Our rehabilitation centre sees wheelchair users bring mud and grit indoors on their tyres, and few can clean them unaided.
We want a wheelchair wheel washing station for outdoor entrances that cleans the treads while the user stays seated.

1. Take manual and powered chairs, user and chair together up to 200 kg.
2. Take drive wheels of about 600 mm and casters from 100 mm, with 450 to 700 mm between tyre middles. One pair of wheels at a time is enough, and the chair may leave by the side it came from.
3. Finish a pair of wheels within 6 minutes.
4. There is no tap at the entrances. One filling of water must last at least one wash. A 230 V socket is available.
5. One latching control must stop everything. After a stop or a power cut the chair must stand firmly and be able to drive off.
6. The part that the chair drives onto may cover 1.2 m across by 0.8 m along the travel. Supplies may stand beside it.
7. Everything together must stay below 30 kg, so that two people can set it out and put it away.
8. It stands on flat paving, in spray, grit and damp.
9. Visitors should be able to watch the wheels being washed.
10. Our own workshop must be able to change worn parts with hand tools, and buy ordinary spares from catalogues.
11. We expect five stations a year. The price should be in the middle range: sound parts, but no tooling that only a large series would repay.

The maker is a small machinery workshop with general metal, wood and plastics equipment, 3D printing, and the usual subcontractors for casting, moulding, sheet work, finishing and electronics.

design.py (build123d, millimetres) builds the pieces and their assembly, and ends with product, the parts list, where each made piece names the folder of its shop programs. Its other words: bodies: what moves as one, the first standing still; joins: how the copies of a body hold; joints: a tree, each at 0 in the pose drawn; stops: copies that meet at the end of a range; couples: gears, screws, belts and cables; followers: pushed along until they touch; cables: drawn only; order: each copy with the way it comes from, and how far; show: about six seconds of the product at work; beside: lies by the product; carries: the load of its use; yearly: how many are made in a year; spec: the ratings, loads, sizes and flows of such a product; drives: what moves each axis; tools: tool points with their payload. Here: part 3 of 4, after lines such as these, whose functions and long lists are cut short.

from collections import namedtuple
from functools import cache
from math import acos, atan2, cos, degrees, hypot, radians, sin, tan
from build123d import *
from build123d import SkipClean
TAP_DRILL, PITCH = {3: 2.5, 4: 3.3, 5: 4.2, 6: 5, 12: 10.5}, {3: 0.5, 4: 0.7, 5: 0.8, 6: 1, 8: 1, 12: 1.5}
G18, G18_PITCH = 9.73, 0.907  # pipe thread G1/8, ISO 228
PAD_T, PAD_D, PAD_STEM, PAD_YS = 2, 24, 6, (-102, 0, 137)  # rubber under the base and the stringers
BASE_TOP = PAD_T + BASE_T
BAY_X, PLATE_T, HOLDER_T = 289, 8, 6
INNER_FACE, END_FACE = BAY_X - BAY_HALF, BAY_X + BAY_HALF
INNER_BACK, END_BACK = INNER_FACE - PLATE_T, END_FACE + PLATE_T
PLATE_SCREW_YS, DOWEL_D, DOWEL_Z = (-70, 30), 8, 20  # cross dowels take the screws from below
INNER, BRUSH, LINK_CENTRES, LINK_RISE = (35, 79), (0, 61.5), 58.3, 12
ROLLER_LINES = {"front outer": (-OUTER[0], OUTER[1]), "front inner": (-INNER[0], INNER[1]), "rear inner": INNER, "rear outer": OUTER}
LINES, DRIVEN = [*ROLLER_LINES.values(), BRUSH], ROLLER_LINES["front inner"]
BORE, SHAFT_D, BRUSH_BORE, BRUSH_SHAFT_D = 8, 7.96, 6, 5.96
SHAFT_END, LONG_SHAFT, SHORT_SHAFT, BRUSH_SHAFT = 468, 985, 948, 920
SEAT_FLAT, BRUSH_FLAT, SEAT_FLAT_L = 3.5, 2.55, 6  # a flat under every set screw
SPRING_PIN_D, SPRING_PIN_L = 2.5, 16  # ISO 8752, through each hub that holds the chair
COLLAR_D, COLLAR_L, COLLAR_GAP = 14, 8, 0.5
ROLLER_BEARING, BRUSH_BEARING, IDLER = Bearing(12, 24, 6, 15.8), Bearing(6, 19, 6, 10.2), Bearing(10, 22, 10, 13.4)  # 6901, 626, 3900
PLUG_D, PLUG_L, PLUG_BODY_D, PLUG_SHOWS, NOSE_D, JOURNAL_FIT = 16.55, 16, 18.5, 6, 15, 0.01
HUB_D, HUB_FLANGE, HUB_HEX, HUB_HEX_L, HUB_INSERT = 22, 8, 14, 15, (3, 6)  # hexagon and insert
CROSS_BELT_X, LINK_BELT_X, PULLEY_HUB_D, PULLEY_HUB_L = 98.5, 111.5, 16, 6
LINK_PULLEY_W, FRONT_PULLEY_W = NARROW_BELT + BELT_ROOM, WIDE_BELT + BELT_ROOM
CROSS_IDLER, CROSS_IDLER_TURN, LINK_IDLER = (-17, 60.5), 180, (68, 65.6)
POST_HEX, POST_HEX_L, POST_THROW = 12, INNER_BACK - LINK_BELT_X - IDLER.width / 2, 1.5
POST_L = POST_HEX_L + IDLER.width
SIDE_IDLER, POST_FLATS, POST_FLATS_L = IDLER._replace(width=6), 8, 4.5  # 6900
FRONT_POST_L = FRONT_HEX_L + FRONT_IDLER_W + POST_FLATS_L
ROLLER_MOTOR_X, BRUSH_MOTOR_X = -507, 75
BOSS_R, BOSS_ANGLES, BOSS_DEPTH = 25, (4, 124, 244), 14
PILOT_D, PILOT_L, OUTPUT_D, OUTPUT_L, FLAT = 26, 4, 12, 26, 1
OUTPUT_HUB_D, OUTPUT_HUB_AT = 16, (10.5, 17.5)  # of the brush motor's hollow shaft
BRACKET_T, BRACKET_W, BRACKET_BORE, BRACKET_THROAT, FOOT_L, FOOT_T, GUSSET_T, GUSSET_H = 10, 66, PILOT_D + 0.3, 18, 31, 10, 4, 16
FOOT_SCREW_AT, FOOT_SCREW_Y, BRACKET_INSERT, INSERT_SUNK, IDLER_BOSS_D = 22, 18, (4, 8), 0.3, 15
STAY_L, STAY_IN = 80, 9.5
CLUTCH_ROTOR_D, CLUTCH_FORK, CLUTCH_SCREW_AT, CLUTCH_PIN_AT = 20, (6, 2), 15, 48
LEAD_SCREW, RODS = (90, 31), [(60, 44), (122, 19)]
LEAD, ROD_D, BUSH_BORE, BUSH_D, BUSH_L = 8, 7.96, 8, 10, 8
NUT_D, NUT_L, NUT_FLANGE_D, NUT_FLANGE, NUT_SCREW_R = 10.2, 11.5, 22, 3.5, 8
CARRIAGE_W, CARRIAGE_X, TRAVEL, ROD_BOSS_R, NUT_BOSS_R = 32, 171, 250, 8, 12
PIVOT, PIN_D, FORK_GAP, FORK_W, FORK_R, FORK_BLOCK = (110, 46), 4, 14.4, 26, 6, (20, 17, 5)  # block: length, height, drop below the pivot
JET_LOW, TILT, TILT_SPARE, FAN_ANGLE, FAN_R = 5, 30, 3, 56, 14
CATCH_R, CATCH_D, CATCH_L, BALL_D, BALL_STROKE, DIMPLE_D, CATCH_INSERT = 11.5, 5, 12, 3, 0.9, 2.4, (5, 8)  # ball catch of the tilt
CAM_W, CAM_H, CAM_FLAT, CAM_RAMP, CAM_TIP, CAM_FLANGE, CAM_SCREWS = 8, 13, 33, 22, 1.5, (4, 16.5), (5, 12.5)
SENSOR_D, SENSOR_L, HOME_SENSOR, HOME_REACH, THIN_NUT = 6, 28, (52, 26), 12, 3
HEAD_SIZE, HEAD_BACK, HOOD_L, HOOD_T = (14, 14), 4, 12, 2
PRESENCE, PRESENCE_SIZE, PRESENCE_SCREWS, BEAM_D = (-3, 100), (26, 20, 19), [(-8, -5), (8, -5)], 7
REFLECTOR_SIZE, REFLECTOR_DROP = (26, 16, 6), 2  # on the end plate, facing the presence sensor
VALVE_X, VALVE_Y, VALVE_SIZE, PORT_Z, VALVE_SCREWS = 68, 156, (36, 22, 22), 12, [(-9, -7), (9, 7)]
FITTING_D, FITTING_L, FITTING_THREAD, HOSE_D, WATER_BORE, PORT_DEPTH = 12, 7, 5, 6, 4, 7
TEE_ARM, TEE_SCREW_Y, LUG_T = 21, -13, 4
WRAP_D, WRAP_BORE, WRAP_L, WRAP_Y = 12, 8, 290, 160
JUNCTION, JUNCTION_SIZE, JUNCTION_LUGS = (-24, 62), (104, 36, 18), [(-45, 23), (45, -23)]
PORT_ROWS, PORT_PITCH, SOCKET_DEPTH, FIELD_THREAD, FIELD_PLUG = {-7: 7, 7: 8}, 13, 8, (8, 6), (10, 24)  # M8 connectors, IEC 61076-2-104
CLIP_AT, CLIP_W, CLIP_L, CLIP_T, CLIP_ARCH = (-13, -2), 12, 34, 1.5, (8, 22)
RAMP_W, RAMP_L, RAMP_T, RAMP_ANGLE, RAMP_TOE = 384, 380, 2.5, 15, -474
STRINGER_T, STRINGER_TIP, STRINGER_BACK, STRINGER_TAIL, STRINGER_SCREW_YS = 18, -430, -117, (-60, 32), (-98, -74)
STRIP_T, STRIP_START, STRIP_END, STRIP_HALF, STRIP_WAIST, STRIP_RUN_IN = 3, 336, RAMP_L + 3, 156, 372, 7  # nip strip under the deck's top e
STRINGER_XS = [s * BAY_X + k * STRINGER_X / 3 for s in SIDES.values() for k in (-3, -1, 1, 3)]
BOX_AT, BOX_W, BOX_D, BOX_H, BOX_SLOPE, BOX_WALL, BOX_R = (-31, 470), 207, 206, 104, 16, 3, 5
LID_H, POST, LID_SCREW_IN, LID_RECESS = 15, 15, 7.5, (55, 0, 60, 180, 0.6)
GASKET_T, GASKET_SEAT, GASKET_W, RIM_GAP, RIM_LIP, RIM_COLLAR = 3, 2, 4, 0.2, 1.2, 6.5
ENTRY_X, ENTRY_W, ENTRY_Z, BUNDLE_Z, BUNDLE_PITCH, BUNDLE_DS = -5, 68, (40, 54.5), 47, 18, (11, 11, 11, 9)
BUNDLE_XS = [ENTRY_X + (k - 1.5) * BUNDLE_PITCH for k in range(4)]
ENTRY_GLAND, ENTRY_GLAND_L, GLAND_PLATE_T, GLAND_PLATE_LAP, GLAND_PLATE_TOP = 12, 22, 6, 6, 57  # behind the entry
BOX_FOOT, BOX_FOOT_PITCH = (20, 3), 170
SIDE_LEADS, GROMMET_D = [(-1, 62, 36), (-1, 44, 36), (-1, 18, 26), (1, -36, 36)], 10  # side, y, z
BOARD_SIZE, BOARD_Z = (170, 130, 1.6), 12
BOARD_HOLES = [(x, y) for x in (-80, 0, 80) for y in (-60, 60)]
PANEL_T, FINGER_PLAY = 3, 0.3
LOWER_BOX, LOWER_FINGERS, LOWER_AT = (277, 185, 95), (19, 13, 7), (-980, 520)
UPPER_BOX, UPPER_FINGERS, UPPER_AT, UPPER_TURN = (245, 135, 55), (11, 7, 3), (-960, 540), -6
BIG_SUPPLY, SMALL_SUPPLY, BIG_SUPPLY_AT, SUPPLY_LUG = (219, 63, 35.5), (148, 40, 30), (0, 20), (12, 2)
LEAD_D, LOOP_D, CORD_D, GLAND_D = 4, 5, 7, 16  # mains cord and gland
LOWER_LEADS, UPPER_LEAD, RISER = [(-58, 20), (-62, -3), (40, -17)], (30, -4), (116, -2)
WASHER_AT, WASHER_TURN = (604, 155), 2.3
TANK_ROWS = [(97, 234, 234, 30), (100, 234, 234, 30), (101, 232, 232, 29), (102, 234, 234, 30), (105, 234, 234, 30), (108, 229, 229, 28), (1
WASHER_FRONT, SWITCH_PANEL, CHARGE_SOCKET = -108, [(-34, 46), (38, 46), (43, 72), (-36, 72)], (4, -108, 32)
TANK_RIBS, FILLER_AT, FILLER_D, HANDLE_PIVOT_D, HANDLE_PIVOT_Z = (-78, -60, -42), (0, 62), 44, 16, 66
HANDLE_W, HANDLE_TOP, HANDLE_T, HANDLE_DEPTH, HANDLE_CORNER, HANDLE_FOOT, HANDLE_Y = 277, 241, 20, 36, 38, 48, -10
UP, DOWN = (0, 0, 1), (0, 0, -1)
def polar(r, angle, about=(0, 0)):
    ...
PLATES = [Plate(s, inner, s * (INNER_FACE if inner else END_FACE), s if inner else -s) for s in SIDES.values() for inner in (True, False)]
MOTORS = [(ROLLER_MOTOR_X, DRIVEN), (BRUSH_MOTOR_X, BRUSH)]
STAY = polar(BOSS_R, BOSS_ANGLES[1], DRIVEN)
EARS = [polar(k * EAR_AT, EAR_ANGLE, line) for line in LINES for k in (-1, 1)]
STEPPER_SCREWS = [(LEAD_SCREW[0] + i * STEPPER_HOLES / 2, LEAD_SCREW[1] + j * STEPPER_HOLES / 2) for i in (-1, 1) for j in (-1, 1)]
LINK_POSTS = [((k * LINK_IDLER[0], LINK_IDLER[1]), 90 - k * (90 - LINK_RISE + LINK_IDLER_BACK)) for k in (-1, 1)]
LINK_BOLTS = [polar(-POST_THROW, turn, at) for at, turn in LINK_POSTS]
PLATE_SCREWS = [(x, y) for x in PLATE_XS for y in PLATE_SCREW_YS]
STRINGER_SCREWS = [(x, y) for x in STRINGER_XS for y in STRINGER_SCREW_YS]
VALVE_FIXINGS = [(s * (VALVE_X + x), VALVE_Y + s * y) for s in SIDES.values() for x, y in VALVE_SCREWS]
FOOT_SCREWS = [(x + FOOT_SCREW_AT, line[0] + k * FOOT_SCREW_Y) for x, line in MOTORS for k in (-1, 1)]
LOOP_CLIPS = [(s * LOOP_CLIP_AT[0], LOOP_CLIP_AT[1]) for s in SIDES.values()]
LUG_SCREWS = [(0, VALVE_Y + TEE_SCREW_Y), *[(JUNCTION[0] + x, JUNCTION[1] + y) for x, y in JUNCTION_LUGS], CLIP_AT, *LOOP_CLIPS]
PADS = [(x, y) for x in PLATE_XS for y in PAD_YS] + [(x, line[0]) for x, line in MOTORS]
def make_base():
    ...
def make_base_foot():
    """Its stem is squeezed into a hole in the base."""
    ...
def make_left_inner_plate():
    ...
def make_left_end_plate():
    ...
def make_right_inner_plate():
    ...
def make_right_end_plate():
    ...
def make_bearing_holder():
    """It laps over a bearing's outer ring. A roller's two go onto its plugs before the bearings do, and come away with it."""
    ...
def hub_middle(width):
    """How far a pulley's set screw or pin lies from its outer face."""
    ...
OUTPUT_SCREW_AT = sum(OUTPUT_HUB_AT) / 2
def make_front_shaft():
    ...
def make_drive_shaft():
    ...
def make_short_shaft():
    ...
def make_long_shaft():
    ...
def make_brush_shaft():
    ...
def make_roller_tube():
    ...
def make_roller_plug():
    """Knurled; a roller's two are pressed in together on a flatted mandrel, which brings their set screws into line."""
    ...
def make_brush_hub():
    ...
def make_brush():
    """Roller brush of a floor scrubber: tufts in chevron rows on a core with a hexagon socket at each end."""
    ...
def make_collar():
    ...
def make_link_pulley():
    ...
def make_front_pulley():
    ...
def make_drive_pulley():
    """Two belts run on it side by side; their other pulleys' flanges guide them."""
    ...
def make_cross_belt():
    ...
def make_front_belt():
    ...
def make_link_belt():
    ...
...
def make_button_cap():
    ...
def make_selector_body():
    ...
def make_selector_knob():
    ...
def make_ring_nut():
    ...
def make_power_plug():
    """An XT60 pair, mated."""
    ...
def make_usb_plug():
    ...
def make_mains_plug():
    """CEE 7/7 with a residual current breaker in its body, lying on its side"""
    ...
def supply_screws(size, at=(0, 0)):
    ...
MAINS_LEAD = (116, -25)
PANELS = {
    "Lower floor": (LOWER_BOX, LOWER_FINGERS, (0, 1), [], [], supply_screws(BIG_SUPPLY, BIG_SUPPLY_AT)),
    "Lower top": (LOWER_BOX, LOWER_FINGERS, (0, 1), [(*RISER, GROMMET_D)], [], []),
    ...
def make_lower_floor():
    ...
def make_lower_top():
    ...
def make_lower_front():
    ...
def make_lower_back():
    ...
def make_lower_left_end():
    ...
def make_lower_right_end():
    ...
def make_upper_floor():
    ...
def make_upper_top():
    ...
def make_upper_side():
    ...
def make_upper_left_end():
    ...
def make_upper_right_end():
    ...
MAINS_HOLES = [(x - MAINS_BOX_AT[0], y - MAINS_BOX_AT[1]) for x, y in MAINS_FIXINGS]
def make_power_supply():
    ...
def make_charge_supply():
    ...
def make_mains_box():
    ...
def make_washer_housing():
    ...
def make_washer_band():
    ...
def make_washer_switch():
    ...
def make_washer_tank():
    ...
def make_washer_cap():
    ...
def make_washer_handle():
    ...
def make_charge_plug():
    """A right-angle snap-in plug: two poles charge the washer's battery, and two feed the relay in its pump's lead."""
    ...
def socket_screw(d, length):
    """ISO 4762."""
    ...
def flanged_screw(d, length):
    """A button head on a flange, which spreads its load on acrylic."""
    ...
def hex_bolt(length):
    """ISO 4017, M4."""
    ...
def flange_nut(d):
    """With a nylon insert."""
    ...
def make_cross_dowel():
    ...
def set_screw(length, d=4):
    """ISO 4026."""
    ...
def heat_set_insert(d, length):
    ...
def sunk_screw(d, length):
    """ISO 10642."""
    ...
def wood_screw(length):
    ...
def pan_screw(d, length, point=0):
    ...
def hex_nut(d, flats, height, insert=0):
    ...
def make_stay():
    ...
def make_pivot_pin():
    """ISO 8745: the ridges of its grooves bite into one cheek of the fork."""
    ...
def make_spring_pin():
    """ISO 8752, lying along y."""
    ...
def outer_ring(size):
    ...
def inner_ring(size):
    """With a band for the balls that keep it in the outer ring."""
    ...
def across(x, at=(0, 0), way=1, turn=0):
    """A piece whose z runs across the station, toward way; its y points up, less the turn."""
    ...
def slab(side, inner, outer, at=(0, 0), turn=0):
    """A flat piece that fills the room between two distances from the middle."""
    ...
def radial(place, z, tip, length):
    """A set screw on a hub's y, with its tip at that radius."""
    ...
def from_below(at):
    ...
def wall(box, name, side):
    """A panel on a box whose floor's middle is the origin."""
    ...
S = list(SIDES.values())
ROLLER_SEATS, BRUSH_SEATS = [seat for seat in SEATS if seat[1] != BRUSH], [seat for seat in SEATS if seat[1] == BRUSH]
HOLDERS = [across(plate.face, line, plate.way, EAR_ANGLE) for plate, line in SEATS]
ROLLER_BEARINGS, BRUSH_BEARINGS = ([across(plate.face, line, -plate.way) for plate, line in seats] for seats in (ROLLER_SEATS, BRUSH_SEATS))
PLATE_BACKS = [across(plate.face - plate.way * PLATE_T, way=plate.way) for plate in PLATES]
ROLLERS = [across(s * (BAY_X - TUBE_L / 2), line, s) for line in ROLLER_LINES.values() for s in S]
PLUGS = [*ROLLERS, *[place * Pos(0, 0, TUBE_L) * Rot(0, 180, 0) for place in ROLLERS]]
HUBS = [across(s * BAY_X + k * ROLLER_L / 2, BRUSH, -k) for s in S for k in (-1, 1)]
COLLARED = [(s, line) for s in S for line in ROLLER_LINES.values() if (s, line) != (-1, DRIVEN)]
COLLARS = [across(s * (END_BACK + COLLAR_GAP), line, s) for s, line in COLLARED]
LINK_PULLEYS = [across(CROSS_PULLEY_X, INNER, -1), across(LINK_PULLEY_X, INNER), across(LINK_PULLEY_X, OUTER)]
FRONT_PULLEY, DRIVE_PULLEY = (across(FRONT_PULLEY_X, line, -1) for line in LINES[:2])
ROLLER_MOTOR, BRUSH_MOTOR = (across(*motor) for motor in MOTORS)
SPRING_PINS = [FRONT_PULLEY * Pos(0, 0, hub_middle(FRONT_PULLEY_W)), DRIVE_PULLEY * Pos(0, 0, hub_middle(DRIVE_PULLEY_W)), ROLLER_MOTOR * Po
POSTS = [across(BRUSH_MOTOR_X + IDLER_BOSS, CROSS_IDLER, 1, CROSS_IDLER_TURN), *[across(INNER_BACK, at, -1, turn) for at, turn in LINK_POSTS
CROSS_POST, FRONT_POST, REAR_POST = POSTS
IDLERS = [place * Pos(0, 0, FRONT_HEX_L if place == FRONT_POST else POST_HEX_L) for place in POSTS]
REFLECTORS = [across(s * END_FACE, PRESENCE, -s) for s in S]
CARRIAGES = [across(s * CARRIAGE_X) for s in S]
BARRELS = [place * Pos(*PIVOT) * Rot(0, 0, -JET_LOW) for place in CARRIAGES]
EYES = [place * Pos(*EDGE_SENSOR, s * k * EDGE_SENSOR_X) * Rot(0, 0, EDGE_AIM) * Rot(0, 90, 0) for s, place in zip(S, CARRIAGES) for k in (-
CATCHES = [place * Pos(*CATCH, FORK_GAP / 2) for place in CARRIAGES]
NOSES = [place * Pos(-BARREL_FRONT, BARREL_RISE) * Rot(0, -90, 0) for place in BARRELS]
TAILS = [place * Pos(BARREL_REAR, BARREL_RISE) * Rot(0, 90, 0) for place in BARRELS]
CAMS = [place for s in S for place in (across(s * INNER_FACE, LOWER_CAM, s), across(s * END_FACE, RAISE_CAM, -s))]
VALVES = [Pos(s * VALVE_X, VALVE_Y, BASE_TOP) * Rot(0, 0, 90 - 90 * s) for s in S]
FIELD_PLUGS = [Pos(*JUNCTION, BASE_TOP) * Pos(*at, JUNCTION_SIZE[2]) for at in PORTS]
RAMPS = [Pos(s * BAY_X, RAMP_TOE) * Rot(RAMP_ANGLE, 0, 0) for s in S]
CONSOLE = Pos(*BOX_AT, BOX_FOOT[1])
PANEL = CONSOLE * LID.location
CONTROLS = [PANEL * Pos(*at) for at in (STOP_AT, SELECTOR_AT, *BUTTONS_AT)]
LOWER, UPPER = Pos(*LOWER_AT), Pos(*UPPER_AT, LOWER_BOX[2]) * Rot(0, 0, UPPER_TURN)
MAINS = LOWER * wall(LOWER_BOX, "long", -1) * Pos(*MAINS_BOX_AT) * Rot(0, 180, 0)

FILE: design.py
GROMMETS = [
    *[CONSOLE * across(side * BOX_W / 2, (y, z), side) for side, y, z in SIDE_LEADS],
    *[LOWER * wall(LOWER_BOX, "end", 1) * Pos(*at, PANEL_T) for at in LOWER_LEADS],
    UPPER * wall(UPPER_BOX, "end", 1) * Pos(*UPPER_LEAD, PANEL_T),
]
GLAND = LOWER * wall(LOWER_BOX, "long", 1) * Pos(*MAINS_LEAD) * Rot(180, 0, 0)
SUPPLY_FIXINGS = [*[LOWER * Pos(*at) for at in supply_screws(BIG_SUPPLY, BIG_SUPPLY_AT)], *[UPPER * Pos(*at) for at in supply_screws(SMALL_SUPPLY)]]
WASHER = Pos(*WASHER_AT) * Rot(0, 0, WASHER_TURN)
POWER_PLUGS, USB_PLUG, MAINS_PLUG = [(-215, 579), (-204, 552)], (-262, 470), (-1034, 724)
ENTRY_WALL = CONSOLE * Pos(0, BOX_WALL + GLAND_PLATE_T - BOX_D / 2) * Rot(90, 0, 0)
ENTRY_GLANDS = [ENTRY_WALL * Pos(x, BUNDLE_Z) * Rot(180, 0, 0) for x in BUNDLE_XS]
BUNDLES = [CONSOLE * Pos(x, -BOX_D / 2, BUNDLE_Z) for x in BUNDLE_XS]

if __name__ == "__main__":
    holder, base_foot, dowel, tube, roller_plug = make_bearing_holder(), make_base_foot(), make_cross_dowel(), make_roller_tube(), make_roller_plug()
    outer, inner = ({size: ring(size) for size in (ROLLER_BEARING, BRUSH_BEARING, IDLER, SIDE_IDLER)} for ring in (outer_ring, inner_ring))
    brush, hub, collar, post, link_pulley, spring_pin = make_brush(), make_brush_hub(), make_collar(), make_idler_post(), make_link_pulley(), make_spring_pin()
    reflector, loop_clip, nip_strip, entry_gland, sheath, wrap = make_reflector(), make_loop_clip(), make_nip_strip(), make_entry_gland(), make_bundle_sheath(), make_bundle_wrap()
    stepper, lead_screw, lead_nut, rod, carriage, barrel = make_stepper(), make_lead_screw(), make_lead_nut(), make_guide_rod(), make_carriage(), make_nozzle_holder()
    cam, bush, buffer, sensor, presence, catch, ball = make_tilt_cam(), make_bush(), make_buffer(), make_barrel_sensor(), make_presence_sensor(), make_catch_body(), make_catch_ball()
    valve, plunger, coil, fitting, union, nozzle = make_valve_body(), make_valve_plunger(), make_valve_coil(), make_push_fitting(), make_union(), make_nozzle()
    ramp, stringer, sole, lead_grommet, loop_grommet, ring_nut = make_ramp(), make_stringer(), make_stringer_sole(), make_grommet(), make_loop_grommet(), make_ring_nut()
    button, cap, power_plug, field_plug, box_foot, upper_side = make_button_body(), make_button_cap(), make_power_plug(), make_field_plug(), make_box_foot(), make_upper_side()
    m3x10, m3x20, m4x10, m5x20 = (socket_screw(*size) for size in ((3, 10), (3, 20), (4, 10), (5, 20)))
    flanged3x12, flanged4x16, idler_nut, stay_nut = flanged_screw(3, 12), flanged_screw(4, 16), flange_nut(4), flange_nut(5)
    grub4, grub5, grub3x8 = set_screw(4), set_screw(5), set_screw(8, 3)
    hub_insert, bracket_insert, catch_insert = (heat_set_insert(*size) for size in (HUB_INSERT, BRACKET_INSERT, CATCH_INSERT))
    sunk3x10, sunk4x10, sunk4x16, sunk4x25, wood20, wood25 = sunk_screw(3, 10), sunk_screw(4, 10), sunk_screw(4, 16), sunk_screw(4, 25), wood_screw(20), wood_screw(25)
    tapping9, tapping13, pan3x8, pan3x20 = pan_screw(2.9, 9.5, 2.3), pan_screw(2.9, 13, 2.3), pan_screw(3, 8), pan_screw(3, 20)
    lock_nut, thin_nut, pin = hex_nut(3, 5.5, 2.4, 1.6), hex_nut(SENSOR_D, 10, THIN_NUT), make_pivot_pin()
    assembly = Compound(children=[
        Pos(0, 0, PAD_T) * make_base(),  # Base-1

        *[Pos(*at, PAD_T) * base_foot for at in PADS],  # Base foot
        PLATE_BACKS[0] * make_left_inner_plate(),  # Left inner plate-1
        PLATE_BACKS[1] * make_left_end_plate(),  # Left end plate-1
        PLATE_BACKS[2] * make_right_inner_plate(),  # Right inner plate-1
        PLATE_BACKS[3] * make_right_end_plate(),  # Right end plate-1
        *[across(face, (y, DOWEL_Z), -way) * dowel for _, _, face, way in PLATES for y in PLATE_SCREW_YS],  # Cross dowel
        *[from_below(at) * sunk4x25 for at in PLATE_SCREWS],  # Plate screw
        *[place * holder for place in HOLDERS],  # Bearing holder
        *[across(face + s * (HOLDER_T if way == s else PLATE_T), at, s) * m3x20 for s, _, face, way in PLATES for at in EARS],  # Holder screw
        *[across(face - s * (PLATE_T if way == s else HOLDER_T), at, -s) * lock_nut for s, _, face, way in PLATES for at in EARS],  # Holder nut
        *[place * outer[ROLLER_BEARING] for place in ROLLER_BEARINGS],  # Roller bearing outer
        *[place * inner[ROLLER_BEARING] for place in ROLLER_BEARINGS],  # Roller bearing inner
        *[place * outer[BRUSH_BEARING] for place in BRUSH_BEARINGS],  # Bearing outer
        *[place * inner[BRUSH_BEARING] for place in BRUSH_BEARINGS],  # Bearing inner
        across(SHAFT_END, LINES[0], -1) * make_front_shaft(),  # Front shaft-1
        across(SHAFT_END, LINES[1], -1) * make_drive_shaft(),  # Drive shaft-1
        across(SHAFT_END, LINES[2], -1) * make_short_shaft(),  # Short shaft-1
        across(SHAFT_END, LINES[3], -1) * make_long_shaft(),  # Long shaft-1
        across(BRUSH_SHAFT / 2, BRUSH, -1) * make_brush_shaft(),  # Brush shaft-1
        *[place * tube for place in ROLLERS],  # Roller tube
        *[place * roller_plug for place in PLUGS],  # Roller plug
        *[radial(place, -PLUG_SHOWS / 2, SEAT_FLAT, 5) * grub5 for place in PLUGS],  # Roller screw
        *[place * collar for place in COLLARS],  # Collar
        *[radial(place, COLLAR_L / 2, SEAT_FLAT, 4) * grub4 for place in COLLARS],  # Collar screw
        *[across(s * BAY_X, BRUSH, s) * brush for s in S],  # Brush
        *[place * hub for place in HUBS],  # Brush hub
        *[radial(place, HUB_FLANGE / 2, HUB_D / 2 - INSERT_SUNK, 0) * hub_insert for place in HUBS],  # Hub insert
        *[radial(place, HUB_FLANGE / 2, BRUSH_FLAT, 8) * grub3x8 for place in HUBS],  # Hub screw
        *[place * link_pulley for place in LINK_PULLEYS],  # Link pulley
        *[radial(place, hub_middle(LINK_PULLEY_W), SEAT_FLAT, 4) * grub4 for place in LINK_PULLEYS],  # Pulley screw
        FRONT_PULLEY * make_front_pulley(),  # Front pulley-1
        DRIVE_PULLEY * make_drive_pulley(),  # Drive pulley-1
        *[place * spring_pin for place in SPRING_PINS],  # Spring pin
        across(CROSS_BELT_X) * make_cross_belt(),  # Cross belt-1
        across(LINK_BELT_X, way=-1) * make_front_belt(),  # Front belt-1
        across(LINK_BELT_X) * make_link_belt(),  # Link belt-1
        *[place * post for place in (CROSS_POST, REAR_POST)],  # Idler post
        FRONT_POST * make_front_idler_post(),  # Front idler post-1
        *[place * outer[IDLER] for place in IDLERS],  # Idler outer
        *[place * inner[IDLER] for place in IDLERS],  # Idler inner
        IDLERS[1] * Pos(0, 0, IDLER.width) * outer[SIDE_IDLER],  # Side idler outer-1
        IDLERS[1] * Pos(0, 0, IDLER.width) * inner[SIDE_IDLER],  # Side idler inner-1
        CROSS_POST * Pos(POST_THROW, 0, POST_L) * hex_bolt(25),  # Cross idler bolt-1
        FRONT_POST * Pos(POST_THROW, 0, FRONT_POST_L) * hex_bolt(40),  # Front idler bolt-1
        REAR_POST * Pos(POST_THROW, 0, POST_L) * hex_bolt(35),  # Link idler bolt-1
        *[across(INNER_FACE, at) * idler_nut for at in LINK_BOLTS],  # Idler nut
        ROLLER_MOTOR * make_roller_motor_bracket(),  # Roller motor bracket-1
        BRUSH_MOTOR * make_brush_motor_bracket(),  # Brush motor bracket-1
        *[across(x, line) * Pos(*at) * Rot(-90, 0, 0) * Pos(0, 0, -INSERT_SUNK) * bracket_insert for x, line in MOTORS for at in foot_inserts(line)],  # Bracket insert
        BRUSH_MOTOR * Pos(*IDLER_BOLT, IDLER_BOSS - INSERT_SUNK) * bracket_insert,  # Bracket insert-5
        *[from_below(at) * sunk4x16 for at in FOOT_SCREWS],  # Foot screw
        ROLLER_MOTOR * make_roller_gearmotor(),  # Roller gearmotor-1
        ROLLER_MOTOR * make_roller_motor_shaft(),  # Roller motor shaft-1
        ROLLER_MOTOR * make_clutch_field(),  # Clutch field-1
        ROLLER_MOTOR * make_clutch_rotor(),  # Clutch rotor-1
        ROLLER_MOTOR * make_clutch_armature(),  # Clutch armature-1
        radial(ROLLER_MOTOR, CLUTCH_SCREW_AT, OUTPUT_D / 2 - FLAT, 5) * grub5,  # Output screw-1
        *[ROLLER_MOTOR * Pos(*polar(BOSS_R, angle), BRACKET_T) * m5x20 for angle in BOSS_ANGLES[::2]],  # Motor screw
        across(ROLLER_MOTOR_X - STAY_IN + STAY_L, STAY) * make_stay(),  # Stay-1
        *[across(x, STAY, way) * stay_nut for x, way in ((ROLLER_MOTOR_X + BRACKET_T, 1), (-END_BACK, -1), (-END_FACE, 1))],  # Stay nut
        BRUSH_MOTOR * make_brush_gearmotor(),  # Brush gearmotor-1
        BRUSH_MOTOR * make_brush_motor_shaft(),  # Brush motor shaft-1
        radial(BRUSH_MOTOR, OUTPUT_SCREW_AT, BRUSH_FLAT, 5) * grub5,  # Output screw-2
        *[BRUSH_MOTOR * Pos(*polar(BOSS_R, angle), BRACKET_T) * m5x20 for angle in BOSS_ANGLES],  # Motor screw
        *[across(s * INNER_BACK, LEAD_SCREW, s) * stepper for s in S],  # Stepper
        *[across(s * INNER_BACK, LEAD_SCREW, s) * lead_screw for s in S],  # Lead screw
        *[across(s * INNER_FACE, at, s) * flanged3x12 for s in S for at in STEPPER_SCREWS],  # Stepper screw
        *[across(s * (CARRIAGE_X + CARRIAGE_W / 2), LEAD_SCREW, s, 35 * (1 - s)) * lead_nut for s in S],  # Lead nut
        *[across(s * (CARRIAGE_X + CARRIAGE_W / 2 + NUT_FLANGE), at, s) * tapping13 for s in S for at in NUT_SCREWS],  # Nut screw
        *[slab(s, INNER_FACE, END_FACE, at) * rod for s in S for at in RODS],  # Guide rod
        *[across(s * x, at, s * way) * flanged4x16 for s in S for x, way in ((INNER_BACK, -1), (END_BACK, 1)) for at in RODS],  # Rod screw
        *[across(s * x, RODS[0], s * way) * buffer for s in S for x, way in ((INNER_FACE, 1), (END_FACE, -1))],  # Buffer
        *[place * carriage for place in CARRIAGES],  # Carriage
        *[place * Pos(*at, z) * bush for place in CARRIAGES for at, z in ((RODS[0], -CARRIAGE_W / 2), (RODS[0], CARRIAGE_W / 2 - BUSH_L), (RODS[1], -BUSH_L / 2))],  # Bush
        *[slab(s, END_FACE, END_BACK, LEAD_SCREW) * bush for s in S],  # Bush
        *[place * barrel for place in BARRELS],  # Nozzle holder
        *[place * Pos(*PIVOT, -FORK_W / 2) * pin for place in CARRIAGES],  # Pivot pin
        *[place * Pos(*CATCH, CARRIAGE_W / 2 - INSERT_SUNK) * catch_insert for place in CARRIAGES],  # Catch insert
        *[place * catch for place in CATCHES],  # Catch body
        *[place * Pos(0, 0, BALL_AT) * ball for place in CATCHES],  # Catch ball
        *[place * union for place in TAILS],  # Union
        *[place * nozzle for place in NOSES],  # Nozzle
        *[place * cam for place in CAMS],  # Tilt cam
        *[place * Pos(0, y, CAM_FLANGE[0]) * m3x10 for place in CAMS for y in CAM_SCREWS],  # Cam screw
        *[place * sensor for place in EYES],  # Edge sensor
        *[across(s * (INNER_FACE + HOME_REACH), HOME_SENSOR, s) * sensor for s in S],  # Home sensor
        *[place * Pos(0, 0, -HEAD_BACK - HEAD_SIZE[0] - THIN_NUT) * Rot(0, 0, 90) * thin_nut for place in EYES],  # Sensor nut
        *[across(s * x, HOME_SENSOR, s * way, 90) * thin_nut for x, way in ((INNER_BACK, -1), (INNER_FACE, 1)) for s in S],  # Sensor nut
        *[place * Pos(0, 0, -HEAD_BACK) * Rot(0, 0, 90) * thin_nut for place in EYES],  # Sensor nut
        across(-INNER_BACK, PRESENCE, -1) * presence,  # Left presence sensor-1
        across(INNER_BACK, PRESENCE, 1) * presence,  # Right presence sensor-1
        *[across(s * INNER_BACK, PRESENCE, s) * Pos(*at, PLATE_T) * flanged3x12 for s in S for at in PRESENCE_SCREWS],  # Sensor screw
        *[place * reflector for place in REFLECTORS],  # Reflector
        *[place * Pos(*at, -PLATE_T) * Rot(180, 0, 0) * flanged3x12 for place in REFLECTORS for at in PRESENCE_SCREWS],  # Sensor screw
        *[place * valve for place in VALVES],  # Valve body
        *[place * plunger for place in VALVES],  # Valve plunger
        *[place * coil for place in VALVES],  # Valve coil
        *[from_below(at) * sunk4x10 for at in VALVE_FIXINGS],  # Valve screw
        *[place * Pos(-VALVE_SIZE[0] / 2, 0, PORT_Z) * Rot(0, -90, 0) * fitting for place in VALVES],  # Push fitting
        *[place * Pos(VALVE_SIZE[0] / 2, 0, PORT_Z) * Rot(0, 90, 0) * fitting for place in VALVES],  # Push fitting
        Pos(0, VALVE_Y, BASE_TOP) * make_tee(),  # Tee-1
        Pos(*JUNCTION, BASE_TOP) * make_junction_block(),  # Junction block-1
        *[place * field_plug for place in FIELD_PLUGS],  # Field plug
        Pos(*CLIP_AT, BASE_TOP) * make_cable_clip(),  # Cable clip-1
        *[Pos(*at, BASE_TOP) * loop_clip for at in LOOP_CLIPS],  # Loop clip
        *[Pos(*at, BASE_TOP + LUG_T) * m4x10 for at in LUG_SCREWS],  # Lug screw
        across(-BAY_X - WRAP_L / 2, (WRAP_Y, BASE_TOP + WRAP_D / 2)) * make_spiral_wrap(),  # Spiral wrap-1
        *[place * ramp for place in RAMPS],  # Ramp
        *[place * Pos(0, 0, -STRIP_T) * nip_strip for place in RAMPS],  # Nip strip
        *[across(x - STRINGER_T / 2) * stringer for x in STRINGER_XS],  # Stringer
        *[Pos(x, 0) * sole for x in STRINGER_XS],  # Stringer sole
        *[place * Pos(*at, RAMP_T) * wood20 for place in RAMPS for at in RAMP_SCREWS],  # Ramp screw
        *[from_below(at) * wood25 for at in STRINGER_SCREWS],  # Stringer screw
        *[CONSOLE * place * box_foot for place in GridLocations(BOX_FOOT_PITCH, BOX_FOOT_PITCH, 2, 2)],  # Box foot
        CONSOLE * make_control_box(),  # Control box-1
        PANEL * Pos(0, -(LID_H + GASKET_SEAT / 2) * tan(radians(BOX_SLOPE)), -LID_H - (GASKET_SEAT + GASKET_T) / 2) * make_lid_gasket(),  # Lid gasket-1
        PANEL * make_control_lid(),  # Control lid-1
        *[CONSOLE * Pos(x, y, lid_height(y) - LID_SEAT) * pan3x20 for x, y in LID_SCREWS],  # Lid screw
        ENTRY_WALL * make_gland_plate(),  # Gland plate-1
        *[place * entry_gland for place in ENTRY_GLANDS],  # Entry gland
        *[place * sheath for place in BUNDLES],  # Bundle sheath
        *[place * wrap for place in BUNDLES[:3]],  # Bundle wrap
        BUNDLES[3] * make_thin_wrap(),  # Thin wrap-1
        CONSOLE * Pos(0, 0, BOARD_Z) * make_board(),  # Board-1
        *[CONSOLE * Pos(*at, BOARD_Z + BOARD_SIZE[2]) * tapping9 for at in BOARD_HOLES],  # Board screw
        CONTROLS[0] * make_stop_body(),  # Stop body-1
        CONTROLS[0] * make_stop_head(),  # Stop head-1
        CONTROLS[1] * make_selector_body(),  # Selector body-1
        CONTROLS[1] * make_selector_knob(),  # Selector knob-1
        *[place * button for place in CONTROLS[2:]],  # Button body
        *[place * cap for place in CONTROLS[2:]],  # Button cap
        *[place * Pos(0, 0, -BOX_WALL - 6) * ring_nut for place in CONTROLS],  # Ring nut
        *[place * lead_grommet for place in GROMMETS[:6]],  # Grommet
        *[place * loop_grommet for place in GROMMETS[6:]],  # Loop grommet
        GLAND * make_gland(),  # Gland-1
        GLAND * Pos(0, 0, -PANEL_T - 5) * hex_nut(GLAND_D, 22, 5),  # Gland nut-1
        *[Pos(*at) * power_plug for at in POWER_PLUGS],  # Power plug
        Pos(*USB_PLUG) * make_usb_plug(),  # USB plug-1
        Pos(*MAINS_PLUG) * make_mains_plug(),  # Mains plug-1
        LOWER * wall(LOWER_BOX, "level", -1) * make_lower_floor(),  # Lower floor-1
        LOWER * wall(LOWER_BOX, "level", 1) * make_lower_top(),  # Lower top-1
        LOWER * wall(LOWER_BOX, "long", -1) * make_lower_front(),  # Lower front-1
        LOWER * wall(LOWER_BOX, "long", 1) * make_lower_back(),  # Lower back-1
        LOWER * wall(LOWER_BOX, "end", -1) * make_lower_left_end(),  # Lower left end-1
        LOWER * wall(LOWER_BOX, "end", 1) * make_lower_right_end(),  # Lower right end-1
        UPPER * wall(UPPER_BOX, "level", -1) * make_upper_floor(),  # Upper floor-1
        UPPER * wall(UPPER_BOX, "level", 1) * make_upper_top(),  # Upper top-1
        *[UPPER * wall(UPPER_BOX, "long", k) * upper_side for k in (-1, 1)],  # Upper side
        UPPER * wall(UPPER_BOX, "end", -1) * make_upper_left_end(),  # Upper left end-1
        UPPER * wall(UPPER_BOX, "end", 1) * make_upper_right_end(),  # Upper right end-1
        LOWER * Pos(*BIG_SUPPLY_AT, PANEL_T) * make_power_supply(),  # Power supply-1
        UPPER * Pos(0, 0, PANEL_T) * make_charge_supply(),  # Charge supply-1
        *[place * Rot(180, 0, 0) * sunk3x10 for place in SUPPLY_FIXINGS],  # Supply screw
        *[place * Pos(0, 0, PANEL_T + SUPPLY_LUG[1]) * lock_nut for place in SUPPLY_FIXINGS],  # Supply nut
        MAINS * make_mains_box(),  # Mains box-1
        *[MAINS * Pos(*at, -PANEL_T) * Rot(180, 0, 0) * pan3x8 for at in MAINS_HOLES],  # Mains box screw
        WASHER * make_washer_housing(),  # Washer housing-1
        WASHER * make_washer_band(),  # Washer band-1
        WASHER * make_washer_switch(),  # Washer switch-1
        WASHER * make_washer_tank(),  # Washer tank-1
        WASHER * Pos(*FILLER_AT, TANK_ROWS[-1][0]) * make_washer_cap(),  # Washer cap-1
        WASHER * Pos(0, HANDLE_Y) * make_washer_handle(),  # Washer handle-1
        WASHER * Pos(*CHARGE_SOCKET) * make_charge_plug(),  # Charge plug-1
    ])


# ---------------------------------------------------------------- product
def c(name, *numbers):
    """Copies by their numbers; two numbers in a tuple are a run."""
    return [f"{name}-{k}" for n in numbers or (1,) for k in (range(n[0], n[1] + 1) if isinstance(n, tuple) else (n,))]


def made(name, material, finish, **more):
    return {name: {"folder": name.lower().replace(" ", "_"), "material": material, "finish": finish, **more}}


def bought(name, sold_as, finish=None, material=None, grams=None, threads=None):
    fields = {"bought": sold_as, "finish": finish, "material": material, "grams": grams, "threads": threads}
    return {name: {key: value for key, value in fields.items() if value}}


def thread(d, start, end, male=False, pitch=None):
    return {"male": male, "d": d, "pitch": pitch or {**PITCH, G18: G18_PITCH, GLAND_D: 1.5, SWITCH_D: 1}[d], "from": list(start), "to": list(end)}


def side_thread(z, inside, outside):
    return thread(4, (0, outside / 2, z), (0, inside / 2, z))


def down_threads(d, places, depth):
    return [thread(d, (*at, 0), (*at, depth)) for at in places]


def put(copies, way=UP, travel=40):
    return {"put": copies, "from": list(way), "travel": travel}


def point(place, *at):
    return [round(v, 2) for v in (place * Pos(*at)).position]


def heading(place, way=UP):
    return [round(v, 4) for v in (place * Pos(*way)).position - place.position]


ROLLER_UNIT = "DC gear motor 24 V 80 W, short-time duty, self-locking right-angle worm 60:1, 4 N m at 75 rpm, holds 12 N m"
BRUSH_UNIT = "DC gear motor 24 V 45 W, right-angle worm, 1 N m at 250 rpm, hollow output shaft 12 with 6 bore and set-screw hub"
CLUTCH_UNIT = "electromagnetic tooth clutch 40 mm, spring-engaged, 24 V 6 W to release, 10 N m, sealed, bores 12 and 8"
STEPPER_UNIT = "NEMA 17 stepper 1 A 0.35 N m, IP65 with shaft seal, with stainless lead screw Tr8x8 x 330 and dry-running polymer nut"
BEARING_UNIT, ROLLER_BEARING_UNIT = "ball bearing 626-2RS, stainless, 6 x 19 x 6", "ball bearing 6901-2RS, stainless, 12 x 24 x 6"
IDLER_UNIT, CATCH_UNIT = "ball bearing 3900-2RS, stainless, 10 x 22 x 10", "spring ball plunger M5 x 12, stainless, ball 3 mm, 8 to 14 N, dry nylon patch"
SIDE_IDLER_UNIT = "ball bearing 6900-2RS, stainless, 10 x 22 x 6"
VALVE_UNIT = "solenoid valve 2/2 NC, G1/8, 24 V 5 W, 10 bar"
WASHER_UNIT = "portable battery washer 5 bar, 2 l/min, with tank and protected 7.2 V lithium battery"
STOP_UNIT = "emergency stop switch 22 mm, 40 mm mushroom, latching, 2 NC, 24 V 3 A"
SELECTOR_UNIT, BUTTON_UNIT = "selector switch 22 mm, two positions, 24 V 3 A", "push button switch 22 mm, 1 NO, 24 V 3 A"
PRESENCE_UNIT = "polarised retro-reflective photoelectric sensor 24 V, NPN, on while it sees its reflector, range 2 m, IP67"
BARREL_UNIT = "diffuse optical sensor M6, flush lens, 24 V, NPN, IP67"
EDGE_UNIT = "diffuse optical sensor M6, class 1 laser, flush lens, range 200 mm on white and 50 mm on black, 24 V, NPN, IP67"
BOSS_THREADS = down_threads(5, [polar(BOSS_R, angle) for angle in BOSS_ANGLES], -BOSS_DEPTH)
SWITCH_THREAD = [thread(SWITCH_D, (0, 0, 0), (0, 0, -SWITCH_DEPTH), True)]
PIPE_THREAD = [thread(G18, (0, 0, 0), (0, 0, -FITTING_THREAD), True)]
SENSOR_THREAD = [thread(SENSOR_D, (0, 0, 0), (0, 0, -SENSOR_L), True)]
BLACK, GREY, WRAPPED, STEEL = "black plastic", "#d6d3cc plastic", "#dcdce4 plastic", "stainless steel"
PLATE_NAMES = [f"{side} {kind} plate" for side in ("Left", "Right") for kind in ("inner", "end")]
SHAFT_NAMES = [f"{kind} shaft" for kind in ("Front", "Drive", "Short", "Long", "Brush")]

pieces = {
    **made("Base", "acetal (POM)", "#ebe7dc plastic"),
    **{name: piece for each in [*PLATE_NAMES, "Bearing holder"] for name, piece in made(each, "acrylic", "clear").items()},
    **{name: piece for each in [*SHAFT_NAMES, "Roller tube"] for name, piece in made(each, "stainless steel 304", STEEL).items()},
    **made("Roller plug", "aluminium 6061-T6", "aluminium"),
    **made("Idler post", "stainless steel 303", STEEL),
    **made("Front idler post", "stainless steel 303", STEEL),
    **made("Brush hub", "PETG", "#d81e2c plastic"),
    **made("Roller motor bracket", "ASA", BLACK),
    **made("Brush motor bracket", "ASA", BLACK),
    **made("Guide rod", "stainless steel 304", STEEL),
    **made("Carriage", "PA12", BLACK),
    **made("Nozzle holder", "PA12", "white plastic"),
    **made("Tilt cam", "PA12", "white plastic"),
    **made("Ramp", "aluminium 5052-H32", "aluminium"),
    **made("Nip strip", "aluminium 5052-H32", "aluminium"),
    **made("Stringer", "acacia", "acacia"),
    **made("Stringer sole", "rubber EPDM", "black rubber"),
    **made("Gland plate", "ABS", BLACK),
    **made("Board", "FR4", "green plastic"),
    **{name: piece for panel_name in PANELS for name, piece in made(panel_name, "PC", "clear").items()},
    **bought("Bearing outer", BEARING_UNIT, STEEL, "stainless steel 420", 6),
    **bought("Bearing inner", BEARING_UNIT, STEEL, "stainless steel 420", 2.5),
    **bought("Roller bearing outer", ROLLER_BEARING_UNIT, STEEL, "stainless steel 420", 7),
    **bought("Roller bearing inner", ROLLER_BEARING_UNIT, STEEL, "stainless steel 420", 4),
    **bought("Idler outer", IDLER_UNIT, STEEL, "stainless steel 420", 10),
    **bought("Idler inner", IDLER_UNIT, STEEL, "stainless steel 420", 6),
    **bought("Side idler outer", SIDE_IDLER_UNIT, STEEL, "stainless steel 420", 6),
    **bought("Side idler inner", SIDE_IDLER_UNIT, STEEL, "stainless steel 420", 3.5),
    **bought("Collar", "shaft collar 8 x 14 x 8", STEEL, "stainless steel 304", 6, [side_thread(COLLAR_L / 2, BORE, COLLAR_D)]),
    **bought("Brush", "scrubber roller brush 58 x 284 on a 26 mm core, chevron nylon tufts", "#e0261c plastic", "PA6", 230),
    **bought("Link pulley", "timing pulley 3MGT-9, 24 teeth, bore 8", "aluminium", "aluminium 6061-T6", 13, [side_thread(hub_middle(LINK_PULLEY_W), BORE, PULLEY_HUB_D)]),
    **bought("Front pulley", "timing pulley 3MGT-15, 24 teeth, bore 8, hub drilled for a pin", "aluminium", "aluminium 6061-T6", 18),
    **bought("Drive pulley", "timing pulley 3MGT-25, 24 teeth, without flanges, bore 8, hub drilled for a pin", "aluminium", "aluminium 6061-T6", 26),
    **bought("Spring pin", f"spring pin ISO 8752 {SPRING_PIN_D} x {SPRING_PIN_L}", STEEL, "stainless spring steel 301", 0.4),

    **bought("Cross belt", "timing belt 213-3MGT-9", "black rubber", "rubber", 5),
    **bought("Front belt", "timing belt 189-3MGT-15", "black rubber", "rubber", 8),
    **bought("Link belt", "timing belt 189-3MGT-9", "black rubber", "rubber", 5),
    **bought("Catch body", CATCH_UNIT, STEEL, "stainless steel 303", 1.2, [thread(CATCH_D, (0, 0, 0), (0, 0, CATCH_L), True)]),
    **bought("Catch ball", CATCH_UNIT, STEEL, "stainless steel 420", 0.1),
    **bought("Pivot pin", f"grooved pin ISO 8745 {PIN_D} x {FORK_W}", STEEL, "stainless steel 303", 2.5),
    **bought("Roller gearmotor", ROLLER_UNIT, "#77787a paint", "steel", 750, BOSS_THREADS),
    **bought("Roller motor shaft", ROLLER_UNIT, "zinc steel", "steel", 65),
    **bought("Clutch field", CLUTCH_UNIT, "black paint", "steel", 115),
    **bought("Clutch rotor", CLUTCH_UNIT, "black paint", "steel", 70, [side_thread(CLUTCH_SCREW_AT, OUTPUT_D - 2 * FLAT, CLUTCH_ROTOR_D)]),
    **bought("Clutch armature", CLUTCH_UNIT, "black paint", "steel", 45),
    **bought("Brush gearmotor", BRUSH_UNIT, "zinc steel", "steel", 950, BOSS_THREADS),
    **bought("Brush motor shaft", BRUSH_UNIT, "zinc steel", "steel", 50, [side_thread(OUTPUT_SCREW_AT, BRUSH_BORE, OUTPUT_HUB_D)]),
    **bought("Stepper", STEPPER_UNIT, "black paint", "steel", 280, down_threads(3, [(y - LEAD_SCREW[0], z - LEAD_SCREW[1]) for y, z in STEPPER_SCREWS], -5)),
    **bought("Lead screw", STEPPER_UNIT, STEEL, "stainless steel 304", 130),
    **bought("Lead nut", STEPPER_UNIT, "#d8cf9a plastic", "acetal (POM)", 2.5),
    **bought("Bush", "polymer sleeve bush 8 x 10 x 8, bore E10 when pressed in", "#d8cf9a plastic", "acetal (POM)", 0.3),
    **bought("Buffer", "rubber buffer sleeve 14 x 8 x 16", "black rubber", "rubber EPDM", 2),
    **bought("Edge sensor", EDGE_UNIT, "black paint", "stainless steel 304", 6, SENSOR_THREAD),
    **bought("Home sensor", BARREL_UNIT, "black paint", "stainless steel 304", 6, SENSOR_THREAD),
    **bought("Left presence sensor", PRESENCE_UNIT, "#e8961c plastic", "ABS", 15, down_threads(3, PRESENCE_SCREWS, -6)),
    **bought("Right presence sensor", PRESENCE_UNIT, "#38383a plastic", "ABS", 15, down_threads(3, PRESENCE_SCREWS, -6)),
    **bought("Reflector", "sealed prism reflector 26 x 16 for polarised light, with two M3 bushes", "clear", "acrylic", 3, down_threads(3, PRESENCE_SCREWS, REFLECTOR_SIZE[2] - 1)),
    **bought("Valve body", VALVE_UNIT, "brass", "brass", 170, down_threads(4, VALVE_SCREWS, 6) + [
        thread(G18, (k * VALVE_SIZE[0] / 2, 0, PORT_Z), (k * (VALVE_SIZE[0] / 2 - PORT_DEPTH), 0, PORT_Z)) for k in (-1, 1)]),
    **bought("Valve plunger", VALVE_UNIT, STEEL, "stainless steel 430", 9),
    **bought("Valve coil", VALVE_UNIT, "#6b5c4c plastic", "PA6", 60),
    **bought("Push fitting", "push-in fitting G1/8 for 6 mm tube", "#f06a1c plastic", "acetal (POM)", 3, PIPE_THREAD),
    **bought("Union", "push-in straight union for 6 mm tube, 10 x 50", "#f06a1c plastic", "PBT-GF30", 5),
    **bought("Nozzle", "flat jet nozzle on a 6 mm stem, 1 l/min at 5 bar", "#444446 plastic", "acetal (POM)", 1),
    **bought("Tee", "push-in tee for 6 mm tube, with foot", "#f06a1c plastic", "acetal (POM)", 9),
    **bought("Junction block", "potted distribution box with 15 keyed M8 sockets, 4 poles, 24 V 4 A a pole, IP67", "#55565a plastic", "PA6", 110,
             [thread(FIELD_THREAD[0], (*at, JUNCTION_SIZE[2]), (*at, JUNCTION_SIZE[2] - SOCKET_DEPTH)) for at in PORTS]),
    **bought("Field plug", "moulded M8 plug, keyed, 4 poles, 4 A, IP67", BLACK, "TPU", 4, [thread(FIELD_THREAD[0], (0, 0, 0), (0, 0, -FIELD_THREAD[1]), True)]),
    **bought("Cable clip", "nylon cable clip for two 3.5 mm leads", "white plastic", "PA6", 1),
    **bought("Loop clip", "nylon cable clamp for two 2.5 mm leads", "white plastic", "PA6", 1),
    **bought("Base foot", "push-in rubber foot 24 x 2 for a 6 mm hole", "black rubber", "rubber EPDM", 1.2),
    **bought("Control box", "base of a moulded desk enclosure 207 x 206, IP65, drilled and slotted to order", GREY, "ABS", 360,
             [thread(3, (x, y, lid_height(y) - LID_H - 1), (x, y, lid_height(y) - LID_THREAD_END)) for x, y in LID_SCREWS]),
    **bought("Control lid", "lid of a moulded desk enclosure 207 x 206, IP65, drilled to order", GREY, "ABS", 210),
    **bought("Lid gasket", "foam gasket of a desk enclosure 207 x 206", "#c4c1ba plastic", "foam", 3),
    **bought("Spiral wrap", "spiral cable wrap 12 mm", "#e6e6ea plastic", "LDPE", 12),
    **bought("Bundle sheath", "rubber-sheathed control cable 6.5 mm, 300 V", "black rubber", "rubber CR", 20),
    **bought("Bundle wrap", "spiral cable wrap 11 mm", WRAPPED, "LDPE", 12),
    **bought("Thin wrap", "spiral cable wrap 9 mm", WRAPPED, "LDPE", 6),
    **bought("Stop body", STOP_UNIT, "#f2d51e plastic", "PA6", 35, SWITCH_THREAD),
    **bought("Stop head", STOP_UNIT, "#e0392c plastic", "PA6", 15),
    **bought("Selector body", SELECTOR_UNIT, GREY, "PA6", 22, SWITCH_THREAD),
    **bought("Selector knob", SELECTOR_UNIT, "#0f9a80 plastic", "PC", 8),
    **bought("Button body", BUTTON_UNIT, "white plastic", "PA6", 16, SWITCH_THREAD),
    **bought("Button cap", BUTTON_UNIT, "white plastic", "PA6", 3),
    **bought("Ring nut", "knurled panel ring M22 x 1", BLACK, "PA6", 2, [thread(SWITCH_D, (0, 0, 0), (0, 0, 5))]),
    **bought("Grommet", "strain relief grommet for a 10 mm hole and 4 mm cable", "black rubber", "rubber EPDM", 1),
    **bought("Loop grommet", "strain relief grommet for a 10 mm hole and 5 mm cable", "black rubber", "rubber EPDM", 1),
    **bought("Gland", "GLAND M16", GREY),
    **bought("Entry gland", "GLAND M12", BLACK),
    **bought("Gland nut", "lock nut for a cable gland M16 x 1.5", GREY, "PA6", 2, [thread(GLAND_D, (0, 0, 0), (0, 0, 5))]),
    **bought("Power plug", "XT60 plug and socket, 30 A", "#f5b324 plastic", "PA6", 7),
    **bought("USB plug", "USB-A plug of the service lead", "white plastic", "PVC", 6),
    **bought("Mains plug", "mains plug CEE 7/7 with 30 mA RCD, 230 V 16 A", "white plastic", "PC V0", 150),
    **bought("Power supply", "sealed power supply 230 V to 24 V 10 A 240 W, IP67, case earthed by its three-core lead", "aluminium", "aluminium", 1000),
    **bought("Charge supply", "sealed power supply 230 V to 8.4 V 0.6 A 5 W, constant-current and constant-voltage charger, IP67, class II", "white plastic", "PC V0", 340),
    **bought("Mains box", "mains junction box with fuse T3.15A and earth terminal, 230 V, IP65", GREY, "PC V0", 110, down_threads(3, MAINS_HOLES, 6)),
    **bought("Washer housing", WASHER_UNIT, "#ecd424 plastic", "PP", 1400),
    **bought("Washer band", WASHER_UNIT, BLACK, "PP", 150),
    **bought("Washer switch", WASHER_UNIT, "#38383a plastic", "PP", 15),
    **bought("Washer tank", WASHER_UNIT, "#858d98 plastic", "HDPE", 420),
    **bought("Washer cap", WASHER_UNIT, "#48484a plastic", "TPE", 15),
    **bought("Washer handle", WASHER_UNIT, "#303032 plastic", "PP", 190),
    **bought("Charge plug", "right-angle snap-in plug 8 mm, keyed, 4 poles, 24 V 4 A a pole, IP67", BLACK, "PVC", 10),
    **bought("Hub insert", "INSERT M3x6"),
    **bought("Bracket insert", "INSERT M4x8"),
    **bought("Catch insert", "INSERT M5x8"),
    **bought("Box foot", "FOOT 20x3"),
    # All in A2 stainless. No liquid threadlocker, which cracks acrylic: set screws and screws into metal have a dry nylon patch, and nuts a nylon insert.
    **bought("Cross dowel", "cross dowel 8 x 8, tapped M4", STEEL, "stainless steel 303", 2.5, [side_thread(PLATE_T / 2, -DOWEL_D, DOWEL_D)]),
    **{name: piece for names, d, length, grams in ((("Rod screw",), 4, 16, 2), (("Stepper screw", "Sensor screw"), 3, 12, 0.9)) for each in names
       for name, piece in bought(each, f"flanged button head screw M{d} x {length}", STEEL, "stainless steel 304", grams, [thread(d, (0, 0, 0), (0, 0, -length), True)]).items()},
    **bought("Idler nut", "flanged lock nut M4, nylon insert", STEEL, "stainless steel 304", 1.4, down_threads(4, [(0, 0)], 4.5)),
    **bought("Stay nut", "flanged lock nut M5, nylon insert", STEEL, "stainless steel 304", 2, down_threads(5, [(0, 0)], 5.5)),
    **{name: {"bought": size, "finish": STEEL, "material": "stainless steel 304"} for name, size in {
        "Plate screw": "ISO10642 M4x25", "Foot screw": "ISO10642 M4x16", "Valve screw": "ISO10642 M4x10", "Supply screw": "ISO10642 M3x10",
        "Mains box screw": "ISO7045 M3x8", "Lid screw": "ISO7045 M3x20", "Cross idler bolt": "ISO4017 M4x25", "Front idler bolt": "ISO4017 M4x40", "Link idler bolt": "ISO4017 M4x35",
        "Holder screw": "ISO4762 M3x20", "Cam screw": "ISO4762 M3x10", "Lug screw": "ISO4762 M4x10", "Motor screw": "ISO4762 M5x20",
        "Collar screw": "ISO4026 M4x4", "Pulley screw": "ISO4026 M4x4", "Roller screw": "ISO4026 M4x5", "Hub screw": "ISO4026 M3x8", "Output screw": "ISO4026 M4x5",
        "Holder nut": "ISO10511 M3", "Supply nut": "ISO10511 M3", "Sensor nut": "ISO4035 M6", "Stay": f"ROD M5x{STAY_L}",
        "Ramp screw": "WOOD 4x20", "Stringer screw": "WOOD 4x25", "Board screw": "TAPPING 2.9x9.5", "Nut screw": "TAPPING 2.9x13"}.items()},
}

X, MINUS_X = (1, 0, 0), (-1, 0, 0)
SHAFTS, PLATE_COPIES, TUBES = [f"{name}-1" for name in SHAFT_NAMES], [f"{name}-1" for name in PLATE_NAMES], c("Roller tube", (1, 8))
CLUTCH = [f"Clutch {part}-1" for part in ("field", "rotor", "armature")]
bodies, joints, joins, stops, couples, followers, drives, order = {"frame": ["Base-1"]}, [], [], [], [], [], [], []


def hinge(name, at, on="frame", **more):
    joints.append({"name": name, "type": "hinge", "on": on, "moves": name, "at": [0, *at], "axis": X, **more})


def seated(seats, plate=None, line=None):
    """The numbers of the seats that lie in one plate, on one line, or both."""
    return [k for k, seat in enumerate(seats, 1) if plate in (None, seat[0]) and line in (None, seat[1])]


def on_ears(name, holders):
    return c(name, *[(2 * k - 1, 2 * k) for k in holders])


def rings(name, *numbers):
    return c(f"{name} outer", *numbers) + c(f"{name} inner", *numbers)


# Rollers and brushes. No bearing is bonded: the outer rings slip into the plates, and the inner rings are tight on the rollers' own journals.
# For service an end plate is unscrewed and slides off outward, and brush, rollers, carriage and lead nut follow it; for a stepper, so does the inner plate. The shafts stay.
ON_SHAFTS = [["Front pulley-1", "Spring pin-1"], ["Drive pulley-1", CLUTCH[2], *c("Spring pin", 2, 3)],
             c("Link pulley", 1, 2) + c("Pulley screw", 1, 2), ["Link pulley-3", "Pulley screw-3"]]
bodies["roller drive"] = ["Roller motor shaft-1", CLUTCH[1], "Output screw-1"]
hinge("roller drive", DRIVEN)
for k, (name, line) in enumerate(ROLLER_LINES.items()):
    plugs, collars = [(2 * k + end + 1, 2 * k + end + 2) for end in (0, len(TUBES))], seated(COLLARED, line=line)
    bodies[f"{name} rollers"] = [SHAFTS[k], *c("Roller bearing inner", *seated(ROLLER_SEATS, line=line)), *TUBES[2 * k:2 * k + 2], *c("Roller plug", *plugs),
                                 *c("Roller screw", *plugs), *c("Collar", *collars), *c("Collar screw", *collars), *ON_SHAFTS[k]]
    hinge(f"{name} rollers", line, **({"on": "roller drive", "holds_by": CLUTCH[1:]} if line == DRIVEN else {}))  # its teeth are in until the coil has current
bodies["brushes"] = [SHAFTS[4], *c("Bearing inner", (1, 4)), *c("Brush", 1, 2), *c("Brush hub", (1, 4)), *c("Hub insert", (1, 4)), *c("Hub screw", (1, 4)),
                     "Brush motor shaft-1", "Output screw-2"]
hinge("brushes", BRUSH)
joins += [[f"Roller plug-{k + end}", name, "press"] for k, name in enumerate(TUBES, 1) for end in (0, len(TUBES))]
for k, (plate, line) in enumerate(ROLLER_SEATS, 1):
    joins.append([f"Roller bearing inner-{k}", f"Roller plug-{2 * LINES.index(line) + S.index(plate.side) + 1 + (0 if plate.inner else len(TUBES))}", "press"])
joins += [[f"Spring pin-{k}", name, "press"] for k, pair in enumerate((("Front pulley-1", SHAFTS[0]), ("Drive pulley-1", SHAFTS[1]), (CLUTCH[2], SHAFTS[1])), 1) for name in pair]
joins += [[f"Hub insert-{k}", f"Brush hub-{k}", "press"] for k in range(1, 5)]
joins += [[f"Bracket insert-{k}", "Brush motor bracket-1" if k > 2 else "Roller motor bracket-1", "press"] for k in range(1, 6)]
joins += [[name, "Base-1", "press"] for name in c("Base foot", (1, len(PADS)))] + [[f"Stringer sole-{k}", f"Stringer-{k}", "glue"] for k in range(1, 9)]
for k, (post_copy, idlers, at, follower, driver, wheels, belt_copy) in enumerate((
        ("Idler post-1", {"cross idler": rings("Idler", 1)}, CROSS_IDLER, "rear inner rollers", "roller drive", ["Link pulley-1", "Drive pulley-1"], "Cross belt-1"),
        ("Front idler post-1", {"front idler": rings("Idler", 2), "side idler": rings("Side idler", 1)}, LINK_POSTS[0][0],
         "front outer rollers", "roller drive", ["Front pulley-1", "Drive pulley-1"], "Front belt-1"),
        ("Idler post-2", {"rear idler": rings("Idler", 3)}, LINK_POSTS[1][0], "rear outer rollers", "rear inner rollers", ["Link pulley-3", "Link pulley-2"], "Link belt-1")), 1):
    order.append({"group": f"idler {k}", "steps": [put([post_copy]), *[put(pair, heading(POSTS[k - 1])) for pair in idlers.values()]]})
    couples.append({"follows": follower, "drive": driver, "between": wheels, "belt": belt_copy})
    for name, (outer_copy, inner_copy) in idlers.items():
        bodies[name] = [outer_copy]
        hinge(name, at)
        joins.append([inner_copy, post_copy, "press"])
        couples.append({"follows": name, "drive": driver, "between": [outer_copy, wheels[1]], "belt": belt_copy, "crossed": True})
# The rollers turn at 75 rpm and give the tyres 400 N, 550 N at the current limit; 2000 N on solid tyres ask 360 N with the brushes, which sweep against them.
# A 600 mm wheel turns 12 times in a wash of 5 minutes. Peaks are the bridges' current limits, which also stall a brush that has caught something.
drives += [
    {"joint": "roller drive", "by": ["Roller gearmotor-1", "Roller motor shaft-1"], "rated": 4, "peak": 5.5, "speed": 450},
    {"joint": "brushes", "by": ["Brush gearmotor-1", "Brush motor shaft-1"], "rated": 1, "peak": 1.2, "speed": 1500},
]

# Nozzle axes: each slide counts outward from the middle, and starts near its inner buffer.
HOME, TILT_ENDS = BAY_X - TRAVEL / 2 - CARRIAGE_X, [-TILT_SPARE, TILT + TILT_SPARE]
BALL_ENDS = [round(BALL_OUT - BALL_AT + k * BALL_STROKE, 2) for k in (0, 1)]
